Hi, we need a six-axis hexapod motion platform that can live outdoors. The customers test radars, antennas and turrets, and a few want to shake whole simulator cabins. Payload is 3200 kg, with heave peaks of 10 m/s² and about 3 m/s² kept up all day at 40 °C. From mid-height I want ±300 mm heave, ±350 mm surge and sway, ±18° roll and pitch and ±20° yaw, one axis at a time. Around mid-height it should reach 0.6 m/s in heave and 45°/s in the three rotations.

It gets bolted to a concrete slab. Parked, it has to stand within 4.0 x 3.6 m, with the mounting face no higher than 1.6 m so people can load it from our usual staging. Keep it under 2.6 t, because that's what the site cranes lift. It stands in rain and gets hosed down, so IP66. Sites have 380 V three-phase and compressed air at 8 bar. If power or air goes, it mustn't drop the payload. The customers' adapter ring is fixed: 24 M16 screws evenly spaced on a 900 mm circle, two 16 mm dowels on 960 mm at 7.5° and 172.5°, and an 800 mm clear hole in the middle for their cables.

We'd sell about 12 a year. For the price we have in mind, parts and labour need to stay near €120,000 each, so no tooling that 12 machines a year can't pay back. Processes and suppliers are up to you.

---

## What 3200 kg asks of six legs

The payload weighs 31.4 kN. I allow 8 kN for the top frame and 3.6 kN for the moving leg parts, so 43 kN rests on the legs. At the 10 m/s² peak the payload alone presses on the deck with 3200 × 19.81 = 63.4 kN.

Parked, each leg is 1457 mm between joint centres and rises 957 mm, so 0.657 of its thrust is vertical. Each leg then holds 43 / 6 / 0.657 = 10.9 kN at rest. That standing load, more than the peaks, sizes the drives: a sealed outdoor motor gets rid of little heat.

## Choosing the layout

| Question | Option | Result at the brief's limits |
|---|---|---|
| Carrying the weight | Screws alone | Pushing with 10.9 kN takes 26.6 N m. In motion the motor box then gets 250 W and reaches 76 °C: lost |
| | **Screws and three 125 mm air cylinders** | 4.6 kN left on each parked screw |
| | Screws and 160 mm cylinders | 43 kN of lift at mid-height cancels the weight, so screw load changes sign at rest: lost |
| Motor position | In line with the screw | Adds about 278 mm to each leg; with the same joint spread the deck parks at 1.84 m: lost |
| | **Beside the screw, by belt** | Deck parks at 1.45 m |
| Top frame | Solid 100 × 36 bars | About the tube's mass, but roughly a twelfth of its bending stiffness across the thin side: lost to the mass limit |
| | **100 × 100 × 10 box tube** | Stiff within the mass limit |

Six legs zigzag from three pedestals to three frame corners. The lower joints stand in pairs, 354 mm apart, with the middle of each pair 1488 mm from the centre. The air cylinders lean inward from the same pedestals. At 8 bar they lift 3 × 9.8 kN × 0.838 = 24.7 kN when parked.

## Stroke, speed and thrust of a leg

Taken one at a time, the brief's movements use 31 to 577 mm of leg stroke; roll sets both ends. I give the leg 625 mm of work and 645 mm between buffers.

The screw is 50 × 20. A 32:48 toothed belt and a 3600 rpm motor give 2400 rpm at the screw, or 800 mm/s. Roll at 45°/s asks for 0.785 × 1138 × 0.779 = 697 mm/s.

With 87% efficiency, each newton metre of motor torque gives 410 N of thrust:

- **Peak:** 110 N m gives 45.1 kN. Full heave acceleration at the low end of the range asks for about 14.7 kN, plus rotor inertia.
- **Continuous:** the shut box sheds about 7 W/K, so 210 W between 40 and 70 °C. Brake and iron take 90 W. The remaining 120 W allow 23 N m, or 9.4 kN.

Two taper roller bearings, 30308, take the screw's thrust both ways. The nut pushes an 80 mm rod through a turned piston. The rod's weakest ring, at its thread relief, is 1123 mm² and sees 40 MPa at peak thrust.

## Joints that also stop the rod turning

The rod has no key. A universal joint at each end holds it against the screw's torque, which a ball joint would not. The cross has 32 mm trunnions, and half the peak thrust acts about 50 mm from its centre. The most stressed section is beside the hub, about 37.5 mm across and 32 mm from that load: 22.6 kN × 32 / 5180 mm³ = 140 MPa. An end-stop blow of 145 kN brings it to about 450 MPa for a moment; case-hardened 20MnCr5 should bear both, as its core yields at 540 MPa or more in this size and its bending endurance of about 400 MPa leaves room for a notch factor of 2.

All 24 flange yokes are alike. That makes 288 a year, enough to pay for one sand-casting pattern, where milling from solid would strain the cost aim. Casting asks for 1.5° draft and 3 mm rounds; the bores and flange are machined.

## When something fails

A 60 N m brake on each motor holds 60 × 471 = 28 kN. Without air a parked leg asks for 10.9 kN, and I estimate 15.3 kN at the worst pose. The controller parks the platform if air is lost, because that load exceeds the continuous rating.

Polyurethane sleeves end the stroke. A broken belt is the worst case, since brake and encoder sit on the motor side. I estimate 3.9 kJ for it, against 4.1 kJ in the lower sleeve. That 5% margin is too thin for an estimate: each screw needs its own spring-applied brake, tripped when the belt parts. It may lengthen the leg by 80 mm at most and, on a lowered holding current, warm the box by no more than 15 W. Its torque, its place in the leg and what trips it have to be worked out. Normally closed limit switches act 5 mm before each buffer.

## Keeping water out of a folded leg

Motor and belt sit in a shut sheet-steel box without a fan. Foam seals its foot, front panel and split lid. A wiper and an O-ring close the rod end. The air that the rod displaces goes through the box to a filtered breather, so the stroke doesn't suck water past the seals.

## Materials and processes for twelve machines

| Pieces | Material | Process and what it asks |
|---|---|---|
| Pedestal plates, deck, gussets | S355 | Laser cut, tapped, welded; flat outlines |
| Frame tubes | S355 | Sawn mitres, welded |
| Base beams | S235 | Cut and bent channel |
| Yokes | Ductile iron | Sand cast, machined |
| Belt housing, its lid, tension plate | Aluminium 6061-T6 | Milled; reachable pockets |
| Piston, bearing carrier, rod | C45 | Turned; the rod chromed |
| Leg tube | S355 | Welded to its flange, then honed and faced |
| Gland and its bush | Stainless 304, bronze | Turned |
| Guide rings, tip bushes | Acetal | Turned |
| Buffers | Polyurethane (TPU) | Turned |
| Weather box | DC01 | Laser cut, bent, painted |

Bought parts include the servo motors, ball screws, bearings, pulleys, belts, cardan crosses with needle cups, ISO 15552 cylinders, telescopic stays between the cylinder heads, and lubricators.

## Cables and hoses that follow the motion

One conduit loops from each box to a coupling on its pedestal. It carries power, brake, encoder and signals. Hoses of 16 mm run in the open base beams and feed the cylinders at their feet. Drives and air receiver stand in a separate cabinet area.

## Putting it together, and getting back in

1. Weld the pedestals and frame, and ream the dowel holes with their mating seats.
2. Join the pedestals with the beams and anchor them with 18 M20 studs. Their bonded depth isn't worked out yet; it needs the peak loads and the slab's concrete grade and thickness, which the buyer must name.
3. Stand the air cylinders in place.
4. Build each leg on the bench with both universal joints closed, then crane it onto its pedestal.
5. Lower the frame and fasten the upper seats.
6. Connect and test.

The box's front panel gives access to plugs and belt tension. Six lugs under the frame take props while a leg is out.

## Check against the brief

| Target | Verdict |
|---|---|
| 3200 kg, 10 m/s² peaks | Drive torque met for a centred payload: 14.7 kN take 36 N m, and rotor, screw and pulleys 0.015 kg m² × 3284 rad/s² = 49 N m, so 85 of 110 N m before the screw brakes' inertia. Weld life to be tested: I estimate a 60 MPa range at mid-height against a 53 MPa endurance limit, so endless cycling stops at about 8.5 m/s² there. At the low end of the heave the vertical share of a leg's thrust falls from 0.779 to 0.697, which makes it 67 MPa. Of such 10 m/s² peaks the welds should bear about 5 million, where the endurance limit sets in, × (53 / 67)³ = 2.5 million; the 3 m/s² kept up all day gives only 20 MPa. At 0.6 m/s the peaks come 2.65 times a second, so 2.5 million last at most 262 hours. The buyer must say how many are needed; more would ask for thicker tubes or gussets |
| 3 m/s² all day at 40 °C | To be tested; estimate 3.5 m/s² without the screw brakes. Their 15 W cut the continuous thrust to 9.4 × √(105 / 120) = 8.8 kN; with 4.6 kN of standing load that leaves 3.5 × √((8.8² − 4.6²) / (9.4² − 4.6²)) = 3.2 m/s². Sunshine on the box isn't in this sum; its heat has to be worked out, and may call for a sunshade |
| Movement ranges | Met in stroke: 31–577 of 625 mm; and in the tightest ball joints: 14.5 of 18° at the stays, 39 of 50° at the air cylinders |
| 0.6 m/s and 45°/s | Met: at most 697 of 800 mm/s at mid-height |
| 4.0 × 3.6 m, parked | Met: about 3.5 × 3.2 m with conduits |
| Mounting face at 1.6 m | 1.45 m as drawn; to be checked with the screw brakes, as legs 80 mm longer park it at 1.57 m |
| 2.6 t | To be weighed; estimates for base, legs, air cylinders and frame add up to about 2.34 t before the screw brakes, which leaves 260 kg for them and the cables |
| IP66 | To be tested |
| 380 V, 8 bar | Met: 380 V is within 10% of the motors' 400 V, and even if speed falls with it, 760 mm/s remain for the 697; the air parts are rated for 10 bar |
| Adapter ring | Met in the deck: screws, dowels and 800 mm hole as given. Missed below it: the parked stays leave only a 565 mm circle for cables. They must move outward, unless the buyer finds that enough |
| No drop on lost power or air | Met for holding: the brakes' 28 kN against 15.3 kN. Stopping from full speed is to be tested. A safe stop after a broken belt is missed until the screw brakes are worked out |
| €120,000 | Not costed; parts and labour must be priced before release. One yoke pattern, laser-cut weldments, six like drives and catalogue parts serve it |

I accept these trade-offs:

- A new belt means propping the frame and unbolting the leg.
- Dowelled pieces are matched pairs, so a spare leg reuses the old seats.
- The air must be vented before the payload comes off: 24.7 kN would lift the 11.6 kN that remain if the drives and brakes let go. So a spring-return 3/2 valve between the site's air and the receiver shuts that air off and empties receiver and cylinders whenever the drives are off; the brakes then hold alone, and each start waits for fresh air. The payload is unbolted only when the receiver's gauge reads zero.

The model that follows doesn't have the screw brakes yet. They hold up its release.

design.py (build123d, millimetres) builds the pieces and their assembly, and ends with product, the parts list, where each made piece names the folder of its shop programs. Its other words: bodies: what moves as one, the first standing still; joins: how the copies of a body hold; joints: a tree, each at 0 in the pose drawn; stops: copies that meet at the end of a range; loops: pins that close a linkage; couples: gears, screws, belts and cables; cables: drawn only; order: each copy with the way it comes from, and how far; show: about six seconds of the product at work; stands: false if it is held, hung or bolted down; mounted: what a wall, door or bench holds; yearly: how many are made in a year; spec: the ratings, loads, sizes and flows of such a product; drives: what moves each axis; tools: tool points with their payload; tolerances: datums, sizes and fits that matter, by piece. Part 1 of 5:

FILE: design.py
"""Six-axis electro-pneumatic motion platform for 3200 kg, outdoor build, drawn parked with all legs closed."""
import math

from build123d import *


# ---------------------------------------------------------------- the mechanism
LOW_CROSS = (177, -1488, 208)  # right lower cross of the front pedestal
TOP_CROSS = (128, -1138, 1165)  # an upper cross, with its corner of the frame turned to the front
LOW_SPLAY, LOW_TILT = 23, 30  # the lower seats fall to each side, and their ridge falls inward
TOP_SPLAY, TOP_TILT = 37, -10
NEUTRAL = 410  # from parked up to the neutral height; the platform's ranges about it take the legs from 1 to 625 of their stroke
LEAD = 20  # ball screw 50 x 20
MOTOR_TEETH, SCREW_TEETH, BELT_TEETH, BELT_PITCH, BELT_WIDE = 32, 48, 100, 8, 50  # HTD 8M
MOTOR_PEAK, MOTOR_RPM = 110, 3600  # N m and 1/min for seconds
# In open air the motor gives 38 N m without end, and loses 330 W in its copper and 180 W in its iron. The shut weather box sheds 7 W/K, which is 210 W before its air reaches 70 C on a day of 40 C.
# Brake and iron take 90 W of that at a mean leg speed of 200 mm/s, and 120 W of copper loss are 23 N m.
MOTOR_RATED = 23  # N m without end in the box
EFFICIENCY = 0.87  # ball screw and belt
PAYLOAD, HEAVE, AIR_BAR = 3200, 10, 8  # kg, m/s2, bar
LEG = (Vector(-TOP_CROSS[0], *TOP_CROSS[1:]).rotate(Axis.Z, 60) - Vector(LOW_CROSS)).length  # cross to cross, closed

PITCH = {3: 0.5, 4: 0.7, 5: 0.8, 6: 1, 8: 1.25, 10: 1.5, 12: 1.75, 16: 2, 20: 2.5}
CORE = {3: 2.5, 4: 3.3, 5: 4.2, 6: 5, 8: 6.8, 10: 8.5, 12: 10.2, 16: 14, 20: 17.5}
CLEAR = {3: 3.4, 4: 4.5, 5: 5.5, 6: 6.6, 8: 9, 10: 11, 12: 13.5, 16: 17.5, 20: 22}
G18, G18_PITCH, R14, R14_PITCH, G12, G12_PITCH, G34 = 9.73, 0.907, 13.16, 1.337, 20.96, 1.814, 26.44  # pipe threads G1/8, R1/4, G1/2 and G3/4
DOWEL_D, DOWEL_L = 8, 30
LOW = (Align.CENTER, Align.CENTER, Align.MIN)
HIGH = (Align.CENTER, Align.CENTER, Align.MAX)


def sin(angle):
    return math.sin(math.radians(angle))


def cos(angle):
    return math.cos(math.radians(angle))


def tan(angle):
    return math.tan(math.radians(angle))


def on_circle(d, angles, centre=(0, 0)):
    return [(centre[0] + d / 2 * cos(a), centre[1] + d / 2 * sin(a)) for a in angles]


def both_sides(points):
    return [(side * x, y) for x, y in points for side in ((1, -1) if x else (1,))]


def radial(d, angle, z):
    """A place on a round of diameter d, its z pointing outward."""
    return Plane((d / 2 * cos(angle), d / 2 * sin(angle), z), x_dir=(0, 0, 1), z_dir=(cos(angle), sin(angle), 0)).location


def facing(point, way):
    return Plane(point, z_dir=way).location


def drilled(d, thread):
    """How deep the core hole goes for a blind thread."""
    return thread + math.ceil(3 * PITCH[d])


def tapped(d, thread):
    """A blind tapped hole at each open location."""
    Cylinder(d / 2, thread, align=HIGH, mode=Mode.SUBTRACT)
    Cylinder(CORE[d] / 2, drilled(d, thread), align=HIGH, mode=Mode.SUBTRACT)


def reamed(d, deep):
    """A blind dowel hole at each open location."""
    Cylinder(d / 2, deep + 2, align=HIGH, mode=Mode.SUBTRACT)


def spanner_flats(across, length, low):
    with Locations(*[radial(across, a, low + length / 2) for a in (0, 180)]):
        Box(length, 2 * across, across, align=LOW, mode=Mode.SUBTRACT)


def half_section(outside, inside=()):
    """The sketch that is revolved: outside and inside are (diameter, z), both from the bottom up."""
    inside = inside or [(0, outside[0][1]), (0, outside[-1][1])]
    with BuildSketch(Plane.XZ) as section:
        Polygon(*[(d / 2, z) for d, z in [*outside, *reversed(inside)]], align=None)
    return section.sketch


def shaft(d, low, high, edge=0.5):
    return [(d - 2 * edge, low), (d, low + edge), (d, high - edge), (d - 2 * edge, high)]


def bore(d, low, high, edge=0.5):
    return [(d + 2 * edge, low), (d, low + edge), (d, high - edge), (d + 2 * edge, high)]


def grooved(d, root, low, high):
    return [(d, low), (root, low), (root, high), (d, high)]


def d_outline(radius, front):
    """Round behind the leg's axis and square at the motor's end."""
    with BuildSketch() as outline:
        Circle(radius)
        Rectangle(2 * radius, front, align=(Align.CENTER, Align.MIN))
    return outline.sketch


# ---------------------------------------------------------------- universal joint: cardan flange 150, eight M12 on 130
YOKE_H, YOKE_FLANGE_D, YOKE_FLANGE_T, YOKE_GRIP = 100, 150, 16, 13  # cross to flange face; flange; under the screw heads
YOKE_SPIGOT_D, YOKE_SPIGOT_PLAY, YOKE_SPIGOT_H, YOKE_RECESS = 90, 0.03, 3, 4
YOKE_HOLES = on_circle(130, [a + half for half in (0, 180) for a in (48, 71, 109, 132)])  # closed up beside the ears for a straight driver
YOKE_SPOT_D = 22
EAR_R, EAR_GAP, EAR_OUT, YOKE_NECK, YOKE_THROAT, YOKE_DRAFT, YOKE_ROUND = 36, 44, 80, 61, 82, 1.5, 3  # the throat lets the other yoke swing 45 degrees
CUP_D, CUP_PRESS, CUP_IN, CUP_OUT, CUP_CROWN_D, CUP_CROWN, CUP_LEAD_IN = 52, 0.06, 40.5, 68, 37, 77, 5
CLIP_GROOVE_D, CLIP_GROOVE_W = 55, 2.15  # DIN 472 52 x 2
CUP_CAP_H, CUP_CAP_WALL = 7, 1.5  # an end cap keeps the rain from each cup and its circlip
TRUNNION_D, TRUNNION_TIP, CROSS_NECK_D, CROSS_HUB_D = 32, 60, 40, 52  # slim enough to be tilted into the empty eyes of a yoke
CROSS_DUCT_D, CROSS_NIPPLE_OUT, CROSS_NIPPLE_LEAN = 5, 31, 50  # the nipple looks out under an ear


def spigot_recess():
    """Locates a yoke, at each open location."""
    Cylinder(YOKE_SPIGOT_D / 2, YOKE_RECESS, align=HIGH, mode=Mode.SUBTRACT)
    Cone(YOKE_SPIGOT_D / 2, YOKE_SPIGOT_D / 2 + 0.5, 0.5, align=HIGH, mode=Mode.SUBTRACT)


def yoke_casting():
    """The yoke as it leaves the sand, parted on its middle plane."""
    with BuildPart() as yoke:
        with BuildSketch(Plane.XZ):
            with BuildLine():
                Polyline((EAR_OUT, -EAR_R / 2), (EAR_OUT, EAR_R + 1), (0, EAR_R + 1), (0, 10 - YOKE_H), (YOKE_NECK, 10 - YOKE_H))
                TangentArc((EAR_OUT, -EAR_R / 2), (YOKE_NECK, 10 - YOKE_H), tangent=(0, -1))
            make_face()
        revolve(axis=Axis.Z)
        with BuildSketch(Plane.YZ):
            Circle(EAR_R)
            Rectangle(2 * EAR_R, YOKE_H, align=(Align.CENTER, Align.MAX))
        extrude(amount=EAR_OUT + 1, both=True, mode=Mode.INTERSECT)
        for y in (-EAR_R - 1, 0, EAR_R + 1):
            with BuildSketch(Plane.XZ.offset(y)):
                with Locations((0, 0)):
                    SlotCenterToCenter(2 * (YOKE_THROAT - EAR_GAP), 2 * (EAR_GAP + abs(y) * tan(YOKE_DRAFT)), rotation=90)
                with Locations((0, EAR_R)):
                    Rectangle(2 * (EAR_GAP + abs(y) * tan(YOKE_DRAFT)), 2 * EAR_R + 20)
        loft(ruled=True, mode=Mode.SUBTRACT)
        fillet([e for e in yoke.edges() if e.bounding_box().max.Z > 11 - YOKE_H and abs(e.center().Y) > 5], YOKE_ROUND)
        with BuildPart():
            with Locations((0, 0, -YOKE_H)):
                Cylinder(YOKE_FLANGE_D / 2, YOKE_FLANGE_T, align=LOW)
            with BuildSketch(Plane.YZ):
                top, fall = YOKE_FLANGE_T - YOKE_H, EAR_OUT * tan(YOKE_DRAFT)
                Polygon((-EAR_OUT, -YOKE_H), (EAR_OUT, -YOKE_H), (EAR_OUT, top - fall), (0, top), (-EAR_OUT, top - fall), align=None)
            extrude(amount=EAR_OUT, both=True, mode=Mode.INTERSECT)
        fillet([e for e in yoke.edges() if abs(e.center().Z - top + 1) < 1.2 and e.bounding_box().size.Z < 2 and math.hypot(*list(e @ 0.5)[:2]) < YOKE_NECK + 2], YOKE_ROUND)
    return yoke.part


def make_yoke():
    with BuildPart() as yoke:
        add(yoke_casting())
        with Locations((0, 0, -YOKE_H)):
            Cylinder(YOKE_SPIGOT_D / 2 - YOKE_SPIGOT_PLAY, YOKE_SPIGOT_H, align=HIGH)
        chamfer(yoke.edges().group_by(Axis.Z)[0], 0.5)
        with Locations(*[(x, y, YOKE_GRIP - YOKE_H) for x, y in YOKE_HOLES]):
            Cylinder(YOKE_SPOT_D / 2, 10, align=LOW, mode=Mode.SUBTRACT)
            Cylinder(CLEAR[12] / 2, YOKE_GRIP, align=HIGH, mode=Mode.SUBTRACT)
        with Locations(radial(0, 0, 0), radial(0, 180, 0)):
            Cylinder(CUP_D / 2, EAR_OUT + 1, align=LOW, mode=Mode.SUBTRACT)
        with Locations(radial(2 * CUP_OUT, 0, 0), radial(2 * CUP_OUT, 180, 0)):
            Cylinder(CLIP_GROOVE_D / 2, CLIP_GROOVE_W, align=LOW, mode=Mode.SUBTRACT)
        with Locations(*[radial(2 * (EAR_OUT - CUP_LEAD_IN), a, 0) for a in (0, 180)]):
            Cone(CUP_D / 2, CUP_D / 2 + CUP_LEAD_IN + 1, CUP_LEAD_IN + 1, align=LOW, mode=Mode.SUBTRACT)
    return yoke.part


def make_cardan_cross():
    """One forging, as it is sold: grease goes from the nipple on its hub through all four trunnions into the cups."""
    arms, shoulder = [radial(0, a, 0) for a in (0, 90, 180, 270)], CUP_IN - 0.5
    nipple = facing((0, 0, 0), (0, cos(CROSS_NIPPLE_LEAN), -sin(CROSS_NIPPLE_LEAN)))
    with BuildPart() as cross:
        Sphere(CROSS_HUB_D / 2, rotation=(0, 0, 45))
        with Locations(*arms):
            add(revolved(([(CROSS_NECK_D - 10, 10), (CROSS_NECK_D - 10, 12), (CROSS_NECK_D, 20), (CROSS_NECK_D, shoulder), (TRUNNION_D, shoulder), *shaft(TRUNNION_D, 0, TRUNNION_TIP, 1)[2:]],)))
        with Locations(nipple):
            Cylinder(6, CROSS_NIPPLE_OUT, align=LOW)
        with Locations(nipple * Pos(0, 0, CROSS_NIPPLE_OUT)):
            add(make_grease_nipple())
        with Locations(*arms[:2]):
            Cylinder(CROSS_DUCT_D / 2, 2 * TRUNNION_TIP, mode=Mode.SUBTRACT)
        with Locations(nipple):
            Cylinder(1, CROSS_NIPPLE_OUT + 10, align=LOW, mode=Mode.SUBTRACT)
    return cross.part


def make_needle_cup():
    with BuildPart() as cup:
        revolve(half_section([*shaft(CUP_D + CUP_PRESS, CUP_IN, CUP_OUT), (CUP_CROWN_D, CUP_OUT), (CUP_CROWN_D, CUP_CROWN - 1), (CUP_CROWN_D - 2, CUP_CROWN)],
                             [(TRUNNION_D + 0.08, CUP_IN), (TRUNNION_D + 0.08, TRUNNION_TIP + 0.05), (0, TRUNNION_TIP + 0.05), (0, CUP_CROWN)]), Axis.Z)
    return cup.part


def make_cup_cap():
    top = CUP_CROWN + CUP_CAP_WALL
    low, hollow = top - CUP_CAP_H, CUP_D - 2 * CUP_CAP_WALL
    return revolved((shaft(CUP_D + CUP_PRESS, low, top, 1), [(hollow, low), (hollow, CUP_CROWN), (0, CUP_CROWN), (0, top)]))


def make_cup_circlip():
    with BuildPart() as clip:
        with BuildSketch():
            Circle(CLIP_GROOVE_D / 2)
            with Locations((0, -1)):
                Circle(CLIP_GROOVE_D / 2 - 3.7, mode=Mode.SUBTRACT)
            with Locations((0, -CLIP_GROOVE_D / 2)):
                Rectangle(18, 13.4)
            Circle(CLIP_GROOVE_D / 2, mode=Mode.INTERSECT)
            Rectangle(7.6, CLIP_GROOVE_D, align=(Align.CENTER, Align.MAX), mode=Mode.SUBTRACT)
            with Locations(*both_sides([(6.3, -23.4)])):
                Circle(1.25, mode=Mode.SUBTRACT)
        extrude(amount=2)
    return clip.part


# ---------------------------------------------------------------- base
FLOOR_T, PEDESTAL_FRONT, PEDESTAL_HALF = 25, -1690, 245
FLOOR_OUTLINE = [(300, PEDESTAL_FRONT), (405, -1570), (400, -1225), (290, -1225), (260, -1280), (110, -1280), (60, -1215)]
FLOOR_CORNERS = [20, 20, 55, 40, 40, 40, 60]
FLOOR_STUDS = both_sides([(304, -1596), (335, -1282)])
FLOOR_DRAINS, FLOOR_DRAIN_D = both_sides([(110, -1590)]), 26  # for the two rooms of the welded pedestal
WALL_T, WALL_TOP, GABLE_T, SEAT_T = 20, 122, 12, 20
WELD_CHAMFER = 8  # its bead is dressed flush behind the angle foot
SEAT_FRONT, SEAT_BACK = 123, -85  # along the ridge, from the crosses
ROOF_T, ROOF_CLIP, ROOF_WELD, SEAT_PLAY = 15, 20, 9, 1  # the seats are screwed onto welded plates, clear of their welds, the side walls and the ridge
LOW_SEAT_SCREWS = [(x, y) for x in (-58, 96) for y in (-122, 98)]  # class 10.9; those at the ridge lie beside the leg's box
LOW_SEAT_DOWELS, LOW_DOWEL_PROUD = [(19, -122), (19, 98)], 10
ANGLE_W, ANGLE_H, ANGLE_T = 160, 120, 12
ANGLE_BOLTS = both_sides([(x, z) for x in (0, 218) for z in (56, 97)])
ANGLE_STUDS = both_sides([(151, 86)])
STUD_H = 80
BEAM_R, BEAM_HALF, BEAM_W, BEAM_H, BEAM_T, BEAM_BEND, BEAM_NOSE = 1060, 1142, 122, 68, 8, 10, 24
BEAM_BOLTS = both_sides([(1118, 20), (1118, -20), (1072, 0)])
AIR_FOOT = (0, -1305, 80)
LUG_T, LUG_R, LUG_NECK, LUG_BASE_W, LUG_BASE_T, LUG_Y, LUG_SCREW_X = 26, 27, 34, 110, 15, 30, 42
MANIFOLD_AT, MANIFOLD_SCREWS = (-175, -1335), both_sides([(30, 0)])
SOCKET_AT, SOCKET_SCREWS = (-1637, 64), both_sides([(19, -26), (19, 26)])  # a connector on each of the pedestal's side walls
SIDE_WALL_TAPS = [(SOCKET_AT[0] + y, SOCKET_AT[1] + z) for y, z in SOCKET_SCREWS]
BASE_EARTH = (268, -1545)  # on the floor plate, behind each connector


def ridge_plane(cross, tilt):
    """x across the pair of legs, z outward along the ridge between their seats, with its origin between the crosses."""
    return Plane((0, cross[1], cross[2]), x_dir=(1, 0, 0), z_dir=(0, -cos(tilt), sin(tilt)))


LOW_RIDGE, TOP_RIDGE = ridge_plane(LOW_CROSS, LOW_TILT), ridge_plane(TOP_CROSS, TOP_TILT)


def level_on(ridge, z, along):
    """How high, in a ridge plane, the level z lies."""
    return (z - ridge.origin.Z - along * ridge.z_dir.Z) / ridge.y_dir.Z


def roof(x, below=0):
    """The pedestal's seat faces, or a plane so far below them, in the lower ridge plane."""
    return (LOW_CROSS[0] - abs(x)) * tan(LOW_SPLAY) - (YOKE_H + below) / cos(LOW_SPLAY)


def side_view(up, along):
    point = LOW_RIDGE.from_local_coords((0, up, along))
    return point.Y, point.Z


GABLE_FOOT = level_on(LOW_RIDGE, WALL_TOP, SEAT_FRONT)
REAR_FOOT = level_on(LOW_RIDGE, FLOOR_T, SEAT_BACK - GABLE_T)
BEAM_ENDS = [(side * (BEAM_R + y) * sin(60) - side * x * cos(60), -(BEAM_R + y) * cos(60) - x * sin(60)) for x, y in BEAM_BOLTS if x > 0 for side in (1, -1)]
LUG_SCREWS = both_sides([(LUG_SCREW_X, AIR_FOOT[1] + way * (LUG_Y + LUG_T / 2)) for way in (1, -1)])
FLOOR_TAPS = {16: BEAM_ENDS, 12: LUG_SCREWS, 6: [(MANIFOLD_AT[0] + x, MANIFOLD_AT[1] + y) for x, y in MANIFOLD_SCREWS] + both_sides([BASE_EARTH])}


def make_floor_plate():
    with BuildPart() as plate:
        with BuildSketch():
            with BuildLine():
                FilletPolyline(*FLOOR_OUTLINE, *[(-x, y) for x, y in reversed(FLOOR_OUTLINE)], radius=FLOOR_CORNERS + FLOOR_CORNERS[::-1], close=True)
            make_face()
        extrude(amount=FLOOR_T)
        for d, places in [(CLEAR[20] + 4, FLOOR_STUDS), (FLOOR_DRAIN_D, FLOOR_DRAINS), *FLOOR_TAPS.items()]:
            with Locations(*places):
                Hole(d / 2)
    return plate.part


def make_front_wall():
    with BuildPart() as wall:
        with BuildSketch():
            with Locations((0, FLOOR_T)):
                Rectangle(2 * PEDESTAL_HALF, WALL_TOP - FLOOR_T, align=(Align.CENTER, Align.MIN))
        extrude(amount=WALL_T)
        chamfer(wall.edges().group_by(Axis.Z)[-1].sort_by(Axis.Y)[0], WELD_CHAMFER)
        with Locations(*ANGLE_BOLTS):
            Hole(16 / 2)
    return wall.part


def wall_outline(top):
    """A wall along the ridge, from the front wall and gable to the rear gable, up to that height in the ridge plane."""
    behind = PEDESTAL_FRONT + WALL_T
    return [(behind, FLOOR_T), side_view(level_on(LOW_RIDGE, FLOOR_T, SEAT_BACK), SEAT_BACK), side_view(top, SEAT_BACK), side_view(top, SEAT_FRONT),
            side_view(GABLE_FOOT, SEAT_FRONT), (behind, WALL_TOP)]


def make_side_wall():
    with BuildPart() as wall:
        with BuildSketch():
            Polygon(*wall_outline(roof(PEDESTAL_HALF, SEAT_T + SEAT_PLAY)), align=None)
        extrude(amount=GABLE_T)
        with Locations(*SIDE_WALL_TAPS):
            Hole(5 / 2)
    return wall.part


def make_pedestal_rib():
    with BuildPart() as rib:
        with BuildSketch():
            Polygon(*wall_outline(roof(GABLE_T / 2, SEAT_T + ROOF_T)), align=None)
        extrude(amount=GABLE_T)
    return rib.part


def gable(foot):
    with BuildPart() as plate:
        with BuildSketch():
            Polygon((-PEDESTAL_HALF, foot), (PEDESTAL_HALF, foot), (PEDESTAL_HALF, roof(PEDESTAL_HALF)), (0, roof(0)), (-PEDESTAL_HALF, roof(PEDESTAL_HALF)), align=None)
        extrude(amount=GABLE_T)
    return plate.part


def make_front_gable():
    return gable(GABLE_FOOT)


def make_rear_gable():
    return gable(REAR_FOOT)


def seat(width, start, end, splay, bevel, screw, screws, dowels, mitre=0):
    """A seat for one yoke, face up at z = 0: x along the ridge over width, y away from it from start to end, where both ends are sawn aslant."""
    with BuildPart() as plate:
        with Locations((sum(width) / 2, 0, 0)):
            Box(width[1] - width[0], 600, SEAT_T, align=HIGH)
        split(bisect_by=Plane((0, start, 0), z_dir=(0, 1, tan(splay))), keep=Keep.TOP)
        split(bisect_by=Plane((0, end, 0), z_dir=(-tan(mitre), 1, -tan(bevel))), keep=Keep.BOTTOM)
        spigot_recess()
        with Locations(*YOKE_HOLES):
            Hole(12 / 2)
        for d, places in ((CLEAR[screw], screws), (DOWEL_D, dowels)):
            for place in places:
                with Locations(place):
                    Hole(d / 2)
    return plate.part


LOW_SEAT_X = LOW_CROSS[0] - YOKE_H * sin(LOW_SPLAY)


def down_the_roof(x, below=0):
    """Where a point that lies so far from the ridge and so far below the seat's face is, counted from the yoke's middle."""
    return (x - LOW_SEAT_X + below * sin(LOW_SPLAY)) / cos(LOW_SPLAY)


LOW_SEAT = dict(start=down_the_roof(SEAT_PLAY), end=down_the_roof(PEDESTAL_HALF), splay=LOW_SPLAY, bevel=-LOW_SPLAY, width=(SEAT_BACK + ROOF_WELD, SEAT_FRONT - ROOF_WELD),
                screw=12, screws=LOW_SEAT_SCREWS, dowels=LOW_SEAT_DOWELS)


def make_pedestal_roof():
    """Lies under a seat, from the rib to the side wall. Its lower corners are clipped for the floor plate and the front wall, and let the rain out of the weld's channel."""
    ridge, eaves = down_the_roof(SEAT_PLAY, SEAT_T + ROOF_T), down_the_roof(PEDESTAL_HALF - GABLE_T - SEAT_PLAY, SEAT_T + GABLE_T * sin(LOW_SPLAY))
    with BuildPart() as plate:
        with BuildSketch() as outline:
            Polygon((SEAT_BACK, ridge), (SEAT_FRONT, ridge), (SEAT_FRONT, eaves), (SEAT_BACK, eaves), align=None)
            chamfer(outline.vertices().group_by(Axis.Y)[-1], ROOF_CLIP)
        extrude(amount=ROOF_T)
        for d, places in ((12, LOW_SEAT_SCREWS), (DOWEL_D, LOW_SEAT_DOWELS)):
            with Locations(*places):
                Hole(d / 2)
    return plate.part


def make_right_pedestal_seat():
    return seat(**LOW_SEAT)


def make_left_pedestal_seat():
    return mirror(make_right_pedestal_seat(), Plane.YZ)


def make_angle_foot():
    with BuildPart() as angle:
        with BuildSketch(Plane.YZ):
            Polygon((0, 0), (ANGLE_W, 0), (ANGLE_W, ANGLE_T), (ANGLE_T, ANGLE_T), (ANGLE_T, ANGLE_H), (0, ANGLE_H), align=None)
        extrude(amount=PEDESTAL_HALF, both=True)
        with Locations(*ANGLE_STUDS):
            Hole(CLEAR[20] / 2)
        with Locations(*[facing((x, 0, z), (0, 1, 0)) for x, z in ANGLE_BOLTS]):
            Hole(CLEAR[16] / 2)
    return angle.part


def make_base_beam():
    with BuildPart() as beam:
        with BuildSketch(Plane.YZ):
            RectangleRounded(BEAM_W, 2 * BEAM_H, BEAM_BEND + BEAM_T, align=(Align.CENTER, Align.MIN))
            with Locations((0, BEAM_T)):
                RectangleRounded(BEAM_W - 2 * BEAM_T, 2 * BEAM_H, BEAM_BEND, align=(Align.CENTER, Align.MIN), mode=Mode.SUBTRACT)
            Rectangle(BEAM_W, BEAM_H, align=(Align.CENTER, Align.MIN), mode=Mode.INTERSECT)
        extrude(amount=BEAM_HALF, both=True)
        chamfer(beam.edges().filter_by(Axis.Y).group_by(Axis.Z)[-1], BEAM_NOSE)
        with Locations(*BEAM_BOLTS):
            Hole(CLEAR[16] / 2)
    return beam.part


# ---------------------------------------------------------------- top frame
FRAME_Z, BOX, BOX_R = 1330, 100, 16  # underside; square tube
# With these walls and gussets the welds see 3.5 MPa for each kN in a leg: 60 MPa of range at the full heave, and under their endurance limit of 53 MPa up to 8.5 m/s2.
BOX_WALL = 10
GUSSET_T, GUSSET_IN, GUSSET_WEB, GUSSET_TOE, GUSSET_SNIPE = 12, 5, 40, 6, 5  # they lie just inside the tubes' faces; the flare beside them is welded full and their toes are dressed
LONG_R, SHORT_R, CORNER_R, CROSS_R, INNER_R, DECK_R = 803, 1298, 1131, 765, 585, 745  # from the centre to each outer face
DECK_T, OPENING_D, COLLAR_T = 20, 800, 10
DECK_TAPS, DECK_DOWELS, DECK_DOWEL_D = on_circle(900, range(0, 360, 15)), on_circle(960, (7.5, 172.5)), 16  # for the payload, which the dowels let on one way only
CHEEK_T, CHEEK_OUT = 20, 95
TOP_SEAT_SCREWS = both_sides([(CHEEK_OUT - CHEEK_T / 2, y) for y in (-25, 62)])
TOP_SEAT_DOWELS, TOP_SEAT_DRAIN = both_sides([(CHEEK_OUT - CHEEK_T / 2, 42)]), 8  # rain leaves the corner by the slot between its two seats
CHEEK_THREAD, CHEEK_DOWEL = 19, 12
PROP_X, PROP_T, PROP_THREAD = 92, 60, 34
PROP_OUTLINE = [(-750, 0), (-750, -40), (-645, -108), (-545, -108), (-545, 0)]
PROP_BOLT = facing((PROP_OUTLINE[-1][0], -72, PROP_T / 2), (1, 0, 0))
AIR_TOP, SOCKET_LEAN = (0, -534, 1262), 30  # the air cylinder's ball, and its socket from upright
PAD_W, PAD_L, PAD_T, PAD_RIB, PAD_SCREWS = 180, 110, 24, 62, both_sides([(66, -20), (66, 20)])
PAD_DOWELS = both_sides([(66, 0)])
LUBE_Y, LUBE_W, LUBE_DEEP, LUBE_H, LUBE_SCREWS, LUBE_OUTLETS = -1010, 90, 60, 100, both_sides([(22, 47)]), both_sides([(22, -5)])


def half_length(r, other):
    """Half the length of a face at r from the centre, between two faces at other that stand at 60 degrees to it."""
    return (other - r * cos(60)) / sin(60)


TUBE_HALVES = {"long": half_length(LONG_R - BOX / 2, SHORT_R - BOX / 2), "short": half_length(SHORT_R - BOX / 2, LONG_R - BOX / 2),
               "corner": half_length(CORNER_R - BOX / 2, LONG_R - BOX), "cross": half_length(CROSS_R - BOX / 2, LONG_R - BOX),
               "inner": half_length(INNER_R - BOX / 2, CROSS_R - BOX), "spoke": (CORNER_R - BOX - CROSS_R) / 2}
SPOKE_Y = -CROSS_R - TUBE_HALVES["spoke"]
TUBE_TAPS = {"inner": (10, PAD_SCREWS), "spoke": (6, [(LUBE_Y + y - SPOKE_Y, x) for x, y in LUBE_SCREWS])}
TUBE_DOWELS = {"inner": (DOWEL_D, PAD_DOWELS)}


def frame_tube(kind):
    """Along x; all but the spoke are mitred, longer on the +y side, which faces the centre or the outside."""
    half, wall, mitre = TUBE_HALVES[kind], BOX_WALL, 0 if kind == "spoke" else 30
    with BuildPart() as tube:
        with BuildSketch(Plane.YZ):
            RectangleRounded(BOX, BOX, BOX_R)
            RectangleRounded(BOX - 2 * wall, BOX - 2 * wall, BOX_R - wall, mode=Mode.SUBTRACT)
        extrude(amount=half + BOX, both=True)
        for end in (1, -1):
            split(bisect_by=Plane((end * half, 0, 0), z_dir=(end * cos(mitre), -sin(mitre), 0)), keep=Keep.BOTTOM)
        for d, places in (holes[kind] for holes in (TUBE_TAPS, TUBE_DOWELS) if kind in holes):
            with Locations(*[facing((x, y, -BOX / 2), (0, 0, -1)) for x, y in places]):
                Cylinder(d / 2, wall, align=HIGH, mode=Mode.SUBTRACT)
    return tube.part


def make_long_tube():
    return frame_tube("long")


def make_short_tube():
    return frame_tube("short")


def make_corner_tube():
    return frame_tube("corner")


def make_cross_tube():
    return frame_tube("cross")


def make_inner_tube():
    return frame_tube("inner")


def make_spoke_tube():
    return frame_tube("spoke")


BAY_GUSSET = (half_length(CROSS_R, LONG_R - BOX) - BOX / 2, 90, 60)  # its length along the cross tube, and its angles at the spoke and the long tube
INNER_GUSSET = (2 * half_length(CROSS_R - BOX, INNER_R - BOX), 120, 120)  # between two inner tubes


def gusset(length, *angles):
    """Lies against a cross tube from the origin along x, and runs out on one arc along the tubes at its ends."""
    fixed, grows = [(GUSSET_TOE + GUSSET_WEB * cos(a)) / sin(a) for a in angles], [(1 + cos(a)) / sin(a) for a in angles]
    r = (length - sum(fixed)) / sum(grows)
    centre = (fixed[0] + r * grows[0], GUSSET_WEB + r)
    arms = [(f + r * g) * cos(a) + centre[1] * sin(a) for f, g, a in zip(fixed, grows, angles)]
    with BuildPart() as plate:
        with BuildSketch() as outline:
            Polygon((0, 0), (length, 0), (length - arms[1] * cos(angles[1]), arms[1] * sin(angles[1])), centre, (arms[0] * cos(angles[0]), arms[0] * sin(angles[0])), align=None)
            chamfer(outline.vertices().group_by(Axis.Y)[0], GUSSET_SNIPE)
            with Locations(centre):
                Circle(r, mode=Mode.SUBTRACT)
        extrude(amount=GUSSET_T)
    return plate.part


def make_bay_gusset():
    return gusset(*BAY_GUSSET)


def make_inner_gusset():
    return gusset(*INNER_GUSSET)


def make_deck():
    with BuildPart() as deck:
        with BuildSketch():
            RegularPolygon(DECK_R, 3, major_radius=False, rotation=90)
            RegularPolygon(CROSS_R - BOX_R / 2, 3, major_radius=False, rotation=-90, mode=Mode.INTERSECT)
        extrude(amount=DECK_T)
        Hole(OPENING_D / 2)
        with Locations(*DECK_TAPS):
            Hole(16 / 2)
        with Locations(*DECK_DOWELS):
            Hole(DECK_DOWEL_D / 2)
    return deck.part


def make_deck_collar():
    with BuildPart() as collar:
        Cylinder(OPENING_D / 2 + COLLAR_T, BOX, align=LOW)
        Hole(OPENING_D / 2)
    return collar.part


TOP_SEAT_X, TOP_SEAT_UP = TOP_CROSS[0] - YOKE_H * sin(TOP_SPLAY), YOKE_H * cos(TOP_SPLAY)
CHEEK_TIP = TOP_SEAT_UP - TOP_SEAT_X * tan(TOP_SPLAY) + SEAT_T / cos(TOP_SPLAY)
CHEEK_AT = {"outer": CHEEK_OUT - CHEEK_T, "inner": -CHEEK_OUT}
TOP_SEAT = dict(width=(-CHEEK_OUT, CHEEK_OUT), start=(TOP_SEAT_DRAIN / 2 - TOP_SEAT_X) / cos(TOP_SPLAY), end=(level_on(TOP_RIDGE, FRAME_Z - 1, 0) - TOP_SEAT_UP) / sin(TOP_SPLAY),
                splay=TOP_SPLAY, bevel=90 - TOP_SPLAY, mitre=math.degrees(math.atan(tan(TOP_TILT) / sin(TOP_SPLAY))), screw=10, screws=TOP_SEAT_SCREWS, dowels=TOP_SEAT_DOWELS)


def cheek_outline(kind):
    top = level_on(TOP_RIDGE, FRAME_Z, CHEEK_AT[kind] + CHEEK_T)
    return [(0, CHEEK_TIP), ((top - CHEEK_TIP) / tan(TOP_SPLAY), top), ((CHEEK_TIP - top) / tan(TOP_SPLAY), top)]


def cheek_holes(places):
    """Where holes of the two seats go on into the cheek's edges."""
    return [facing((side * (TOP_SEAT_X + y * cos(TOP_SPLAY) - SEAT_T * sin(TOP_SPLAY)), TOP_SEAT_UP + y * sin(TOP_SPLAY) + SEAT_T * cos(TOP_SPLAY), CHEEK_T / 2),
                   (side * sin(TOP_SPLAY), -cos(TOP_SPLAY), 0)) for x, y in places if x > 0 for side in (1, -1)]


def cheek(kind):
    """One of the two plates under a corner of the frame that the upper seats are dowelled and screwed to."""
    with BuildPart() as plate:
        with BuildSketch():
            Polygon(*cheek_outline(kind), align=None)
        extrude(amount=CHEEK_T)
        split(bisect_by=Plane((0, cheek_outline(kind)[1][1], CHEEK_T), z_dir=(0, cos(TOP_TILT), sin(TOP_TILT))), keep=Keep.BOTTOM)
        with Locations(*cheek_holes(TOP_SEAT_SCREWS)):
            tapped(10, CHEEK_THREAD)
        with Locations(*cheek_holes(TOP_SEAT_DOWELS)):
            Hole(DOWEL_D / 2, CHEEK_DOWEL + 2)
    return plate.part


def make_outer_cheek():
    return cheek("outer")


def make_inner_cheek():
    return cheek("inner")


def make_right_top_seat():
    return seat(**TOP_SEAT)


def make_left_top_seat():
    return mirror(make_right_top_seat(), Plane.YZ)


def make_prop_lug():
    """Takes a service prop, which holds the frame while a leg or cylinder is out."""
    with BuildPart() as lug:
        with BuildSketch():
            Polygon(*PROP_OUTLINE, align=None)
        extrude(amount=PROP_T)
        with Locations(PROP_BOLT):
            tapped(16, PROP_THREAD)
    return lug.part


# The ball joint tilts 50 degrees every way. The legs ask 39 of it in work, and 47 with any of their buffers squeezed.
BALL_D, BALL_NECK, BALL_CASE_D, BALL_CASE_H, BALL_LIP, BALL_STUD_D, BALL_STUD_L = 50, 22, 64, 30, 6, 24, 24
PAD_FACE = Plane((0, AIR_TOP[1] + BALL_CASE_H * sin(SOCKET_LEAN) + INNER_R - BOX / 2, AIR_TOP[2] + BALL_CASE_H * cos(SOCKET_LEAN) - FRAME_Z),
                 x_dir=(1, 0, 0), z_dir=(0, -sin(SOCKET_LEAN), -cos(SOCKET_LEAN)))


def make_ball_pad():
    with BuildPart() as pad:
        Box(PAD_RIB, PAD_L, 3 * PAD_T, align=HIGH)
        split(bisect_by=PAD_FACE, keep=Keep.BOTTOM)
        Box(PAD_W, PAD_L, PAD_T, align=HIGH)
        with Locations(*PAD_SCREWS):
            Hole(CLEAR[10] / 2)
        with Locations(*PAD_DOWELS):
            Hole(DOWEL_D / 2)
        with Locations(PAD_FACE.location):
            Cylinder(BALL_STUD_D / 2, BALL_STUD_L + 3, align=HIGH, mode=Mode.SUBTRACT)
            Cylinder(BALL_STUD_D / 2 - 1, BALL_STUD_L + 10, align=HIGH, mode=Mode.SUBTRACT)
    return pad.part


def make_lubricator():
    with BuildPart() as box:
        Box(LUBE_W, LUBE_DEEP, LUBE_H, align=HIGH)
        fillet(box.edges().filter_by(Axis.Z), 5)
        with Locations((0, LUBE_DEEP / 2 - 6, -10)):
            Box(LUBE_W + 4, 18, LUBE_H - 8, align=HIGH)  # its lid
        with Locations((0, LUBE_DEEP / 2, 0)):
            Box(66, 52, 5, align=HIGH)
        with Locations(*LUBE_SCREWS):
            Hole(CLEAR[6] / 2)
        with Locations(*[(x, y, -LUBE_H) for x, y in LUBE_OUTLETS]):
            Cylinder(10, 22, align=HIGH)
    return box.part


# ---------------------------------------------------------------- leg: transmission. z runs up the leg from the lower cross, y towards the motor
HOUSING_R, HOUSING_FRONT, HOUSING_H, HOUSING_FLOOR, HOUSING_WALL, HOUSING_CORNER = 120, 360, 97, 25, 26, 25
WALL_MIDDLE = HOUSING_R - HOUSING_WALL / 2
MOTOR_Y = 239.1  # between the pulleys, for the belt of 800
HOUSING_SCREWS = on_circle(2 * WALL_MIDDLE, (0, 180, 240, 300)) + both_sides([(WALL_MIDDLE, 100)])
HOUSING_DOWELS, DOWEL_DEEP = both_sides([(WALL_MIDDLE, 50)]), 16
HOUSING_THREAD, COVER_THREAD, COVER_HOLE = 23, 17, 7
SKIRT_SCREWS, SKIRT_H = (12, 136, 260), 20
HATCH_D, HATCH_T, HATCH_HOLE, HATCH_SCREWS = 136, 6, 96, on_circle(118, (45, 135, 225, 315))  # to see the belt, to measure its tension and to reach the taper bush
HATCH_RING, CORD, GROOVE_W, GROOVE_DEEP = 100, 3, 4, 2.3  # O-ring 100 x 3
ENTRY_BACK, ENTRY_T, ENTRY_Y, ENTRY_GLAND_X, ENTRY_SCREWS, CONDUIT_THREAD, SENSOR_THREAD = 330, SKIRT_H, 378, 48, both_sides([(105, 345)]), 32, 20
DECK_PLATE_T, DECK_PLATE_END, CARRIER_PILOT = 20, 124, 100  # the lid under the tube
LEG_EARTH, EARTH_THREAD = Plane((-25, HOUSING_FRONT, 50), x_dir=(0, 0, 1), z_dir=(0, 1, 0)).location, 11  # on the housing's front
FLANGE_D, FLANGE_T, FLANGE_LIP, FLANGE_SCREWS = 170, 15, 5, on_circle(146, range(0, 360, 60))  # the tube stands on the lip; its bore and the flange's face are finished after welding
SLIDE_W, SLIDE_BACK, SLIDE_FRONT, SLIDE_T = 236, 100, 112, 20  # the motor's tension plate, which slides on the housing's walls
SLIDE_SCREWS, SLIDE_IN, SLIDE_OUT = both_sides([(WALL_MIDDLE, -45), (WALL_MIDDLE, 45)]), 14, 4  # 11 inward lets the belt over the pulley's flange
SLIDE_SLOTS = [(x, y + (SLIDE_IN - SLIDE_OUT) / 2) for x, y in SLIDE_SCREWS]
DRAW_X, DRAW_THREAD = 62, 32  # two fully threaded screws behind the front panel draw the plate out against the belt's 2.7 kN and hold it square
DRAW_LUG_W, DRAW_LUG_T, DRAW_LUG_SCREWS, DRAW_LUG_THREAD = 26, 10, (-24, -44), 18  # its screws lie so far below the draw screw
MOTOR_W, MOTOR_FLANGE_T, MOTOR_L, MOTOR_SPIGOT, MOTOR_SHAFT, MOTOR_SHAFT_L = 190, 18, 295, 180, 38, 80  # IEC 60072 flange FF215
MOTOR_SCREWS = on_circle(215, (45, 135, 225, 315))
BOARD_W, BOARD_L, BOARD_R, BOARD_T, BOARD_Y, BOARD_POST, BOARD_HOLES = 84, 36, 2, 1.6, 106, 12, both_sides([(37, 0)])
BOARD_RETRACT_X, BOARD_EXTEND_X, BOARD_SOCKET_H = -22, 22, 9  # the cabinet's socket lies between them; no plug fits another's socket
Z_PLATE = YOKE_H + HOUSING_H
Z_CARRIER = Z_PLATE + DECK_PLATE_T
Z_MOTOR = Z_PLATE + SLIDE_T
Z_BELT, PULLEY_W = Z_PLATE - 33, 60  # for a new belt the frame is propped, the leg is unbolted at its flanges, and motor and lid come off the housing
HOUSING_TAPS = HOUSING_SCREWS + [(x, MOTOR_Y + y) for x, y in SLIDE_SCREWS]
DRAW_LUG_TAPS = [facing((side * DRAW_X, HOUSING_FRONT, HOUSING_H + SLIDE_T / 2 + z), (0, 1, 0)) for side in (1, -1) for z in DRAW_LUG_SCREWS]
DRAW_TAPS = [facing((side * DRAW_X, SLIDE_FRONT, SLIDE_T / 2), (0, 1, 0)) for side in (1, -1)]


def skirt_places(r, z):
    return [facing((side * r, y, z), (side, 0, 0)) for side in (1, -1) for y in SKIRT_SCREWS]


def belt_room(inset=0):
    with BuildSketch() as room:
        add(d_outline(HOUSING_R - HOUSING_WALL - inset, ENTRY_BACK - inset))
        if inset < HOUSING_CORNER:
            fillet(room.vertices().group_by(Axis.Y)[-1], HOUSING_CORNER - inset)
    return room.sketch


def make_transmission_housing():
    with BuildPart() as housing:
        extrude(d_outline(HOUSING_R, HOUSING_FRONT), HOUSING_H)
        with BuildSketch(Plane.XY.offset(HOUSING_FLOOR)):
            add(belt_room())
        extrude(amount=HOUSING_H, mode=Mode.SUBTRACT)
        with Locations((0, ENTRY_BACK, 0)):
            Box(3 * HOUSING_R, HOUSING_R, ENTRY_T, align=(Align.CENTER, Align.MIN, Align.MIN), mode=Mode.SUBTRACT)
        with Locations(facing((0, 0, 0), (0, 0, -1))):
            spigot_recess()
        with Locations(*YOKE_HOLES):
            Hole(12 / 2)
        with Locations((0, MOTOR_Y)):
            Hole(HATCH_HOLE / 2)
        with Locations(*[facing((x, MOTOR_Y + y, 0), (0, 0, -1)) for x, y in HATCH_SCREWS], *[facing((x, y, ENTRY_T), (0, 0, -1)) for x, y in ENTRY_SCREWS],
                       *skirt_places(HOUSING_R, SKIRT_H / 2)):
            tapped(6, COVER_THREAD)
        with Locations(*[(x, y, HOUSING_H) for x, y in HOUSING_TAPS]):
            tapped(10, HOUSING_THREAD)
        with Locations(*[(x, y, HOUSING_H) for x, y in HOUSING_DOWELS]):
            reamed(DOWEL_D, DOWEL_DEEP)
        with Locations(*DRAW_LUG_TAPS):
            tapped(8, DRAW_LUG_THREAD)
        with Locations(LEG_EARTH):
            tapped(6, EARTH_THREAD)
    return housing.part


BOARD_POSTS, BOARD_THREAD = [(x, BOARD_Y + y) for x, y in BOARD_HOLES], 8


def make_housing_lid():
    with BuildPart() as plate:
        extrude(d_outline(HOUSING_R, DECK_PLATE_END), DECK_PLATE_T)
        with Locations((0, 0, DECK_PLATE_T)):
            CounterSinkHole(CARRIER_PILOT / 2, CARRIER_PILOT / 2 + 0.5, None, 90)
        for d, places in [(CLEAR[10], HOUSING_SCREWS), (DOWEL_D, HOUSING_DOWELS), (10, FLANGE_SCREWS)]:
            with Locations(*places):
                Hole(d / 2)
        with Locations(*[(x, y, DECK_PLATE_T) for x, y in BOARD_POSTS]):
            tapped(3, BOARD_THREAD)
    return plate.part


def make_tension_plate():
    with BuildPart() as plate:
        with BuildSketch():
            with Locations((0, (SLIDE_FRONT - SLIDE_BACK) / 2)):
                RectangleRounded(SLIDE_W, SLIDE_BACK + SLIDE_FRONT, 8)
            with Locations(*SLIDE_SLOTS):
                SlotCenterToCenter(SLIDE_IN + SLIDE_OUT, CLEAR[10], rotation=90, mode=Mode.SUBTRACT)
        extrude(amount=SLIDE_T)
        with Locations((0, 0, SLIDE_T)):
            CounterSinkHole(MOTOR_SPIGOT / 2, MOTOR_SPIGOT / 2 + 0.5, None, 90)
        with Locations(*MOTOR_SCREWS):
            Hole(12 / 2)
        with Locations(*DRAW_TAPS):
            tapped(8, DRAW_THREAD)
    return plate.part


DRAW_LUG_HOLES = [(0, y) for y in (0, *DRAW_LUG_SCREWS)]


def make_tension_lug():
    """The draw screw goes through it at the origin."""
    with BuildPart() as lug:
        with BuildSketch():
            with Locations((0, min(DRAW_LUG_SCREWS) / 2)):
                RectangleRounded(DRAW_LUG_W, DRAW_LUG_W - min(DRAW_LUG_SCREWS), 5)
        extrude(amount=DRAW_LUG_T)
        with Locations(*DRAW_LUG_HOLES):
            Hole(CLEAR[8] / 2)
    return lug.part


def make_hatch():
    with BuildPart() as hatch:
        Cylinder(HATCH_D / 2, HATCH_T, align=LOW)
        Hole(20 / 2)
        with BuildSketch():
            Circle((HATCH_RING + CORD + GROOVE_W) / 2)
            Circle((HATCH_RING + CORD - GROOVE_W) / 2, mode=Mode.SUBTRACT)
        extrude(amount=GROOVE_DEEP, mode=Mode.SUBTRACT)
        with Locations(*HATCH_SCREWS):
            Hole(CLEAR[6] / 2)
    return hatch.part


def make_breather():
    with BuildPart() as cap:
        revolve(half_section([(20, -8), (20, 0), (62, 0), (62, 8), (56, 12)], [(12, -8), (12, 6), (0, 6), (0, 12)]), Axis.Z)
    return cap.part


# ---------------------------------------------------------------- leg: tube, gland and head, and inside them screw, nut and rod
SCREW_D, JOURNAL_D, JOURNAL_L, DRIVE_D, DRIVE_L, THREAD_L = 50, 40, 86, 35, 44, 908
TIP_D, TIP_STEP, TIP_BEARING_D, TIP_BEARING_W, TIP_LIP = 25, 6, 47, 12, 4  # ball bearing 6005
BEARING_D, BEARING_SEAT, BEARING_T, BEARING_CUP = 90, 89.96, 25.25, 20  # taper roller bearing 30308 in a P7 seat
NUT_D, NUT_L, NUT_COLLAR, NUT_FLANGE_D, NUT_FLANGE_T, NUT_FLATS = 75, 72, 8, 110, 18, 85  # DIN 69051 nut, flange up
NUT_ANGLES = [a + half for half in (0, 180) for a in (-45, -15, 15, 45)]  # DIN 69051 hole pattern 2
NUT_SCREWS, NUT_SEAT_T, NUT_SEAT_SUNK, NUT_SEAT_SLOT = on_circle(93, NUT_ANGLES), 13, 10, 16.5
NUT_SEAT_CHEEK, NUT_SEAT_CHEEK_T, NUT_SEAT_GAP = 16.5, 3, NUT_FLATS + 1  # two cheeks fill the flats of the nut's flange, so that the extend switch sees 53 mm of steel all round
TUBE_D, TUBE_BORE, TUBE_TOP, SPIGOT_PLAY, LEAD_IN = 120, 112, 1213, 0.1, 20  # a seal or the guide ring enters the tube by a cone of 20 degrees
TUBE_VENT_Z, TUBE_VENT_D, TUBE_PORT_Z, TUBE_PORT_ANGLE = 305, 20, 1157, 27  # the air below the piston goes straight into the weather box, the air above it by an elbow and a hose
TUBE_SCREW_Z, TUBE_SCREW_ANGLES = 1164, (45, 135, 225, 315)  # they close the holes through which the upper buffer is looked at and greased
CARRIER_FLANGE_T, CARRIER_LAND, CARRIER_H, CARRIER_DOWN, STOP_D, STOP_T = 18, (15, 23), 58, 24, 98, 6
SLEEVE_L, LOCKNUT_D, LOCKNUT_T = 14, 58, 11
# A leg that runs away at 800 mm/s brings up to 2.3 kJ with its rotor and its share of the loaded platform; one whose belt breaks at the top of its stroke brings up to 3.9 kJ.
# The buffers are sleeves of polyurethane, 70 Shore D, which takes 8.5 J/cm3 when squeezed by 35%, at 40 MPa, and 10.7 J/cm3 by 40%, at 48 MPa.
# The upper one takes 2.5 kJ in 36 mm with 115 kN, the lower one 3.2 kJ in 44 mm and 4.1 kJ in 51 mm with 145 kN.
# They then fill 92% of the room in the tube's bore, and would fill it at 42 and 57 mm; the rod head meets the wiper at 53 mm.
LOWER_BUFFER, UPPER_BUFFER = (96, 127, 1.5), (100, 104, 0.5)  # diameter, length and grip; the lower one hangs on the nut even in a hot leg, the upper one stands on the piston
ROD_D, ROD_BORE, ROD_L, ROD_THREAD_D, ROD_PITCH, ROD_THREAD_L, RELIEF = 80, 65, 868, 70, 2, 38, 5
ROD_GRIP_D, ROD_GRIP_DEEP, ROD_GRIP_Z, ROD_GRIP_ANGLES = 8, 4, 54, (45, 135, 225, 315)  # for a pin spanner, under the upper buffer, where the chrome meets no bush
PISTON_D, PISTON_H, PISTON_SPIGOT, PISTON_BORE, RING_SEAT, RING_H, RING_SLIT = 110, 22, 30, 52, 107, 18, 8
PISTON_VENT_D, PISTON_VENT_R, PISTON_VENT_Z = 8, 47.5, 13.5  # from the rod's bore down past a flat of the nut's flange
PLUG_H, PLUG_SUNK, PLUG_SCREWS, PLUG_THREAD = 36, 0.5, on_circle(44, (45, 135, 225, 315)), 26  # the screws draw the rod's end against the head, so nothing has to grip the chrome
HEAD_D, HEAD_H, HEAD_PLATE, HEAD_SEAT, HEAD_SKIRT, HEAD_SUNK, HEAD_SUNK_D, HEAD_THREAD, HEAD_PORT_ANGLE, HEAD_PORT_Z = 149, 88, 30, 24, 135, 16, 20, 20, 90, -12  # its skirt passes over the gland; 1 under the yoke's flange, so that the vise takes it
PIPE_D, PIPE_WALL, PIPE_R, PIPE_BEND_R, PIPE_BEND, PIPE_IN, PIPE_JOG = 4, 0.7, 30, 16, 60, 8, 12  # the grease pipe runs from the head's middle down the rod's wall into the nut
PIPE_RING, PIPE_RING_SEAT = 1.5, (6.4, 2)  # O-ring 4 x 1.5
PIPE_CHAMFER = 0.5  # leads the pipe into that ring as the head comes down on the rod
# The gland is a cap on the tube's thread, M120 x 2. It seats on the tube's end at whatever angle that comes, a set screw locks it, and nothing on it has to line up.
GLAND_D, GLAND_H, GLAND_SKIRT, GLAND_BORE, GLAND_PITCH, GLAND_THREAD = 132, 50, 38, 90, 2, (-26, -4)
GLAND_NIPPLE_Z, GLAND_NIPPLE_ANGLES, NIPPLE_SUNK, NIPPLE_SUNK_D = 27, (0, 180), 11, 16  # one of the two is always clear of the switch bracket

GLAND_LOCK, GLAND_GRIPS, GLAND_GRIP_D, GLAND_GRIP_DEEP = (8, -32), on_circle(110, (90, 270)), 8, 6  # the set screw's angle and height; holes for a pin spanner
GLAND_TURN = {1: -8, -1: -72}
BUSH_L, BUSH_FLANGE, BUSH_GROOVE, WIPER_H = 41, 9, (107, -6.5, -2.5), 7  # the bush's flange centres the gland in the honed bore, seals it and bears the upper buffer
BUSH_RING_D, BUSH_RING_W, BUSH_DUCT_D = 87, 5, 3  # grease goes round the bush and through it
# Each limit switch is set to open 5 mm past the working stroke and 5 mm before its buffer touches, and stays open while that is squeezed.
# It opens when the target's edge is 2.5 mm short of its axis, and its mount slides 3 mm each way along the leg.
SWITCH_IN, SWITCH_OUT, SWITCH_TAIL, SWITCH_AHEAD, SWITCH_EARLY, SWITCH_SET, SWITCH_TURN = 10, 22, 32, 5, 2.5, 3, -35
SADDLE_L, SADDLE_W, SADDLE_R, SADDLE_SCREWS, SADDLE_HOLE = 68, 30, 66.5, (-24, 24), 18.5  # the extend switch looks through a hole in the tube's wall, from 0.5 outside the bore
SADDLE_GASKET_T, SADDLE_GAP = 1.5, 1.25  # EPDM, drawn free
BRACKET_W, BRACKET_R, BRACKET_SCREWS, BRACKET_SUNK, BRACKET_SUNK_W = 24, 87, (1146, 1163), 5.5, 8
BRACKET_STEPS = [(1138, None), (1171, GLAND_D / 2 + 1.5), (1200, BRACKET_R - SWITCH_IN), (1272, None)]  # heights on the leg, and how far out its underside is from there on: past the gland, then past the head's skirt
Z_SHOULDER = Z_CARRIER + CARRIER_LAND[1] + BEARING_T
Z_FLANGE = Z_CARRIER + CARRIER_FLANGE_T
Z_TUBE = Z_FLANGE + FLANGE_LIP
Z_HEAD = LEG - YOKE_H
Z_ROD = Z_HEAD - HEAD_SEAT - ROD_L
Z_PISTON = Z_ROD - PISTON_H
Z_NUT_SEAT = Z_PISTON - NUT_FLANGE_T - NUT_SEAT_T
TRAVEL = [Z_CARRIER + CARRIER_H + LOWER_BUFFER[1] - Z_NUT_SEAT, TUBE_TOP - BUSH_FLANGE - UPPER_BUFFER[1] - Z_ROD]  # from buffer to buffer
RETRACT_Z = Z_HEAD - HEAD_H + TRAVEL[0] + SWITCH_AHEAD - SWITCH_EARLY  # this switch sees the head's skirt
EXTEND_Z = Z_ROD + TRAVEL[1] - SWITCH_AHEAD + SWITCH_EARLY  # this one sees the piston, the nut's flange and the buffer seat
TUBE_L, SPIGOT_D, TUBE_MOUTH = TUBE_TOP - Z_TUBE, TUBE_BORE - SPIGOT_PLAY, TUBE_BORE + 1.4
TUBE_THREAD = TUBE_L + GLAND_THREAD[0] - GLAND_PITCH
TUBE_THREADS = [(6, radial(TUBE_D, a, TUBE_SCREW_Z - Z_TUBE)) for a in TUBE_SCREW_ANGLES] + [(4, radial(TUBE_D, 0, z - Z_TUBE)) for z in (*BRACKET_SCREWS, *[EXTEND_Z + x for x in SADDLE_SCREWS])]
TUBE_HOLES = [(d, radial(TUBE_D, 0, z - Z_TUBE)) for d, z in ((TUBE_VENT_D, TUBE_VENT_Z), (SADDLE_HOLE, EXTEND_Z))]
TUBE_PORT = radial(TUBE_D, TUBE_PORT_ANGLE, TUBE_PORT_Z - Z_TUBE)

CARRIER = ([(CARRIER_PILOT - 2.05, -CARRIER_DOWN), (CARRIER_PILOT - 0.05, 1 - CARRIER_DOWN), (CARRIER_PILOT - 0.05, 0), *shaft(FLANGE_D, 0, CARRIER_FLANGE_T, 1),
            (SPIGOT_D, CARRIER_FLANGE_T), (SPIGOT_D, CARRIER_H - 1), (SPIGOT_D - 2, CARRIER_H)],
           [(BEARING_D + 2, -CARRIER_DOWN), (BEARING_SEAT, 1 - CARRIER_DOWN), (BEARING_SEAT, CARRIER_LAND[0]), (BEARING_D - 10, CARRIER_LAND[0]), (BEARING_D - 10, CARRIER_LAND[1]),
            (BEARING_SEAT, CARRIER_LAND[1]), (BEARING_SEAT, CARRIER_H - STOP_T - 1), (BEARING_D + 2, CARRIER_H - STOP_T), (STOP_D, CARRIER_H - STOP_T), (STOP_D, CARRIER_H - 0.5), (STOP_D + 1, CARRIER_H)])
STOP_RING = (shaft(STOP_D + 0.08, 0, STOP_T), bore(NUT_D + 2, 0, STOP_T))
NUT_SEAT_D, NUT_SEAT_H = NUT_FLANGE_D - 1, NUT_SEAT_T + NUT_SEAT_CHEEK
NUT_SEAT = (shaft(NUT_SEAT_D, 0, NUT_SEAT_H), [*bore(NUT_D + 1, 0, NUT_SEAT_T), (NUT_SEAT_D - 2 * NUT_SEAT_CHEEK_T, NUT_SEAT_T), *bore(NUT_SEAT_D - 2 * NUT_SEAT_CHEEK_T, 0, NUT_SEAT_H)[2:]])
BUFFERS = {end: (shaft(d, 0, length, 1), bore(on - grip, 0, length, 1)) for end, (d, length, grip), on in (("Lower", LOWER_BUFFER, NUT_D), ("Upper", UPPER_BUFFER, ROD_D))}
SLEEVE = (shaft(SCREW_D, 0, SLEEVE_L, 1), bore(JOURNAL_D + 0.05, 0, SLEEVE_L))
TIP_L = TIP_BEARING_W + 2 * TIP_LIP
TIP_BUSH = (shaft(ROD_BORE - 0.6, 0, TIP_L, 1),  # with room for the raw bore of the rod and for warming
            [(TIP_BEARING_D + 1, 0), (TIP_BEARING_D - 0.8, 2), (TIP_BEARING_D - 0.8, TIP_LIP), (TIP_BEARING_D, TIP_LIP), (TIP_BEARING_D, TIP_L - TIP_LIP),
             (TIP_BEARING_D - 5, TIP_L - TIP_LIP), (TIP_BEARING_D - 5, TIP_L)])  # the bearing snaps in from below
TIP_NOTCHES, TIP_NOTCH_W = range(30, 360, 60), 5  # one takes the grease pipe, air passes the others
GUIDE_RING = (shaft(TUBE_BORE - 0.3, 0, RING_H - 0.2), bore(RING_SEAT - 0.1, 0, RING_H - 0.2))
BUSH_SEAT, BUSH_RING = GLAND_BORE + 0.08, (BUSH_RING_D, GLAND_NIPPLE_Z - BUSH_RING_W / 2, GLAND_NIPPLE_Z + BUSH_RING_W / 2)
BUSH = ([*shaft(SPIGOT_D, -BUSH_FLANGE, 0)[:2], *grooved(SPIGOT_D, *BUSH_GROOVE), *shaft(SPIGOT_D, 0, 0)[2:], (BUSH_SEAT, 0), *grooved(BUSH_SEAT, *BUSH_RING), *shaft(BUSH_SEAT, 0, BUSH_L, 1)[2:]],
        bore(ROD_D + 0.2, -BUSH_FLANGE, BUSH_L, 1))  # pressing in closes it by 0.07
ROD_END = [(ROD_THREAD_D + 1, 0), (ROD_THREAD_D, 0.5), (ROD_THREAD_D, ROD_THREAD_L), (ROD_THREAD_D + 0.5, ROD_THREAD_L), (ROD_THREAD_D + 0.5, ROD_THREAD_L + RELIEF),
           (ROD_BORE + 2, ROD_THREAD_L + RELIEF), (ROD_BORE, ROD_THREAD_L + RELIEF + 2)]
ROD = ([(ROD_D - 2, 0), (ROD_D, 3), (ROD_D, ROD_L - 3), (ROD_D - 2, ROD_L)], ROD_END + [(d, ROD_L - z) for d, z in reversed(ROD_END)])
PISTON_TOP = PISTON_H + PISTON_SPIGOT
PISTON = ([*shaft(RING_SEAT, 0, 0)[:2], (RING_SEAT, RING_H), (PISTON_D, RING_H), *shaft(PISTON_D, 0, PISTON_H)[2:], (ROD_THREAD_D - 3, PISTON_H), (ROD_THREAD_D - 3, PISTON_H + RELIEF),
           (ROD_THREAD_D, PISTON_H + RELIEF), *shaft(ROD_THREAD_D, 0, PISTON_TOP, 1.5)[2:]],
          [*bore(NUT_D, 0, 0)[:2], (NUT_D, NUT_COLLAR + 0.5), (PISTON_BORE, NUT_COLLAR + 0.5), *bore(PISTON_BORE, 0, PISTON_TOP)[2:]])
PLUG = (shaft(ROD_THREAD_D, -PLUG_H, 0, 1.5),)
HEAD = (shaft(HEAD_D, -HEAD_H, 0, 1),
        [*bore(HEAD_SKIRT, -HEAD_H, 0, 1)[:2], (HEAD_SKIRT, -HEAD_PLATE), *bore(ROD_D + 0.1, -HEAD_PLATE, 0, 1)[:2], (ROD_D + 0.1, -HEAD_SEAT), (0, -HEAD_SEAT),
         (0, -YOKE_RECESS), (YOKE_SPIGOT_D, -YOKE_RECESS), *bore(YOKE_SPIGOT_D, 0, 0)[2:]])
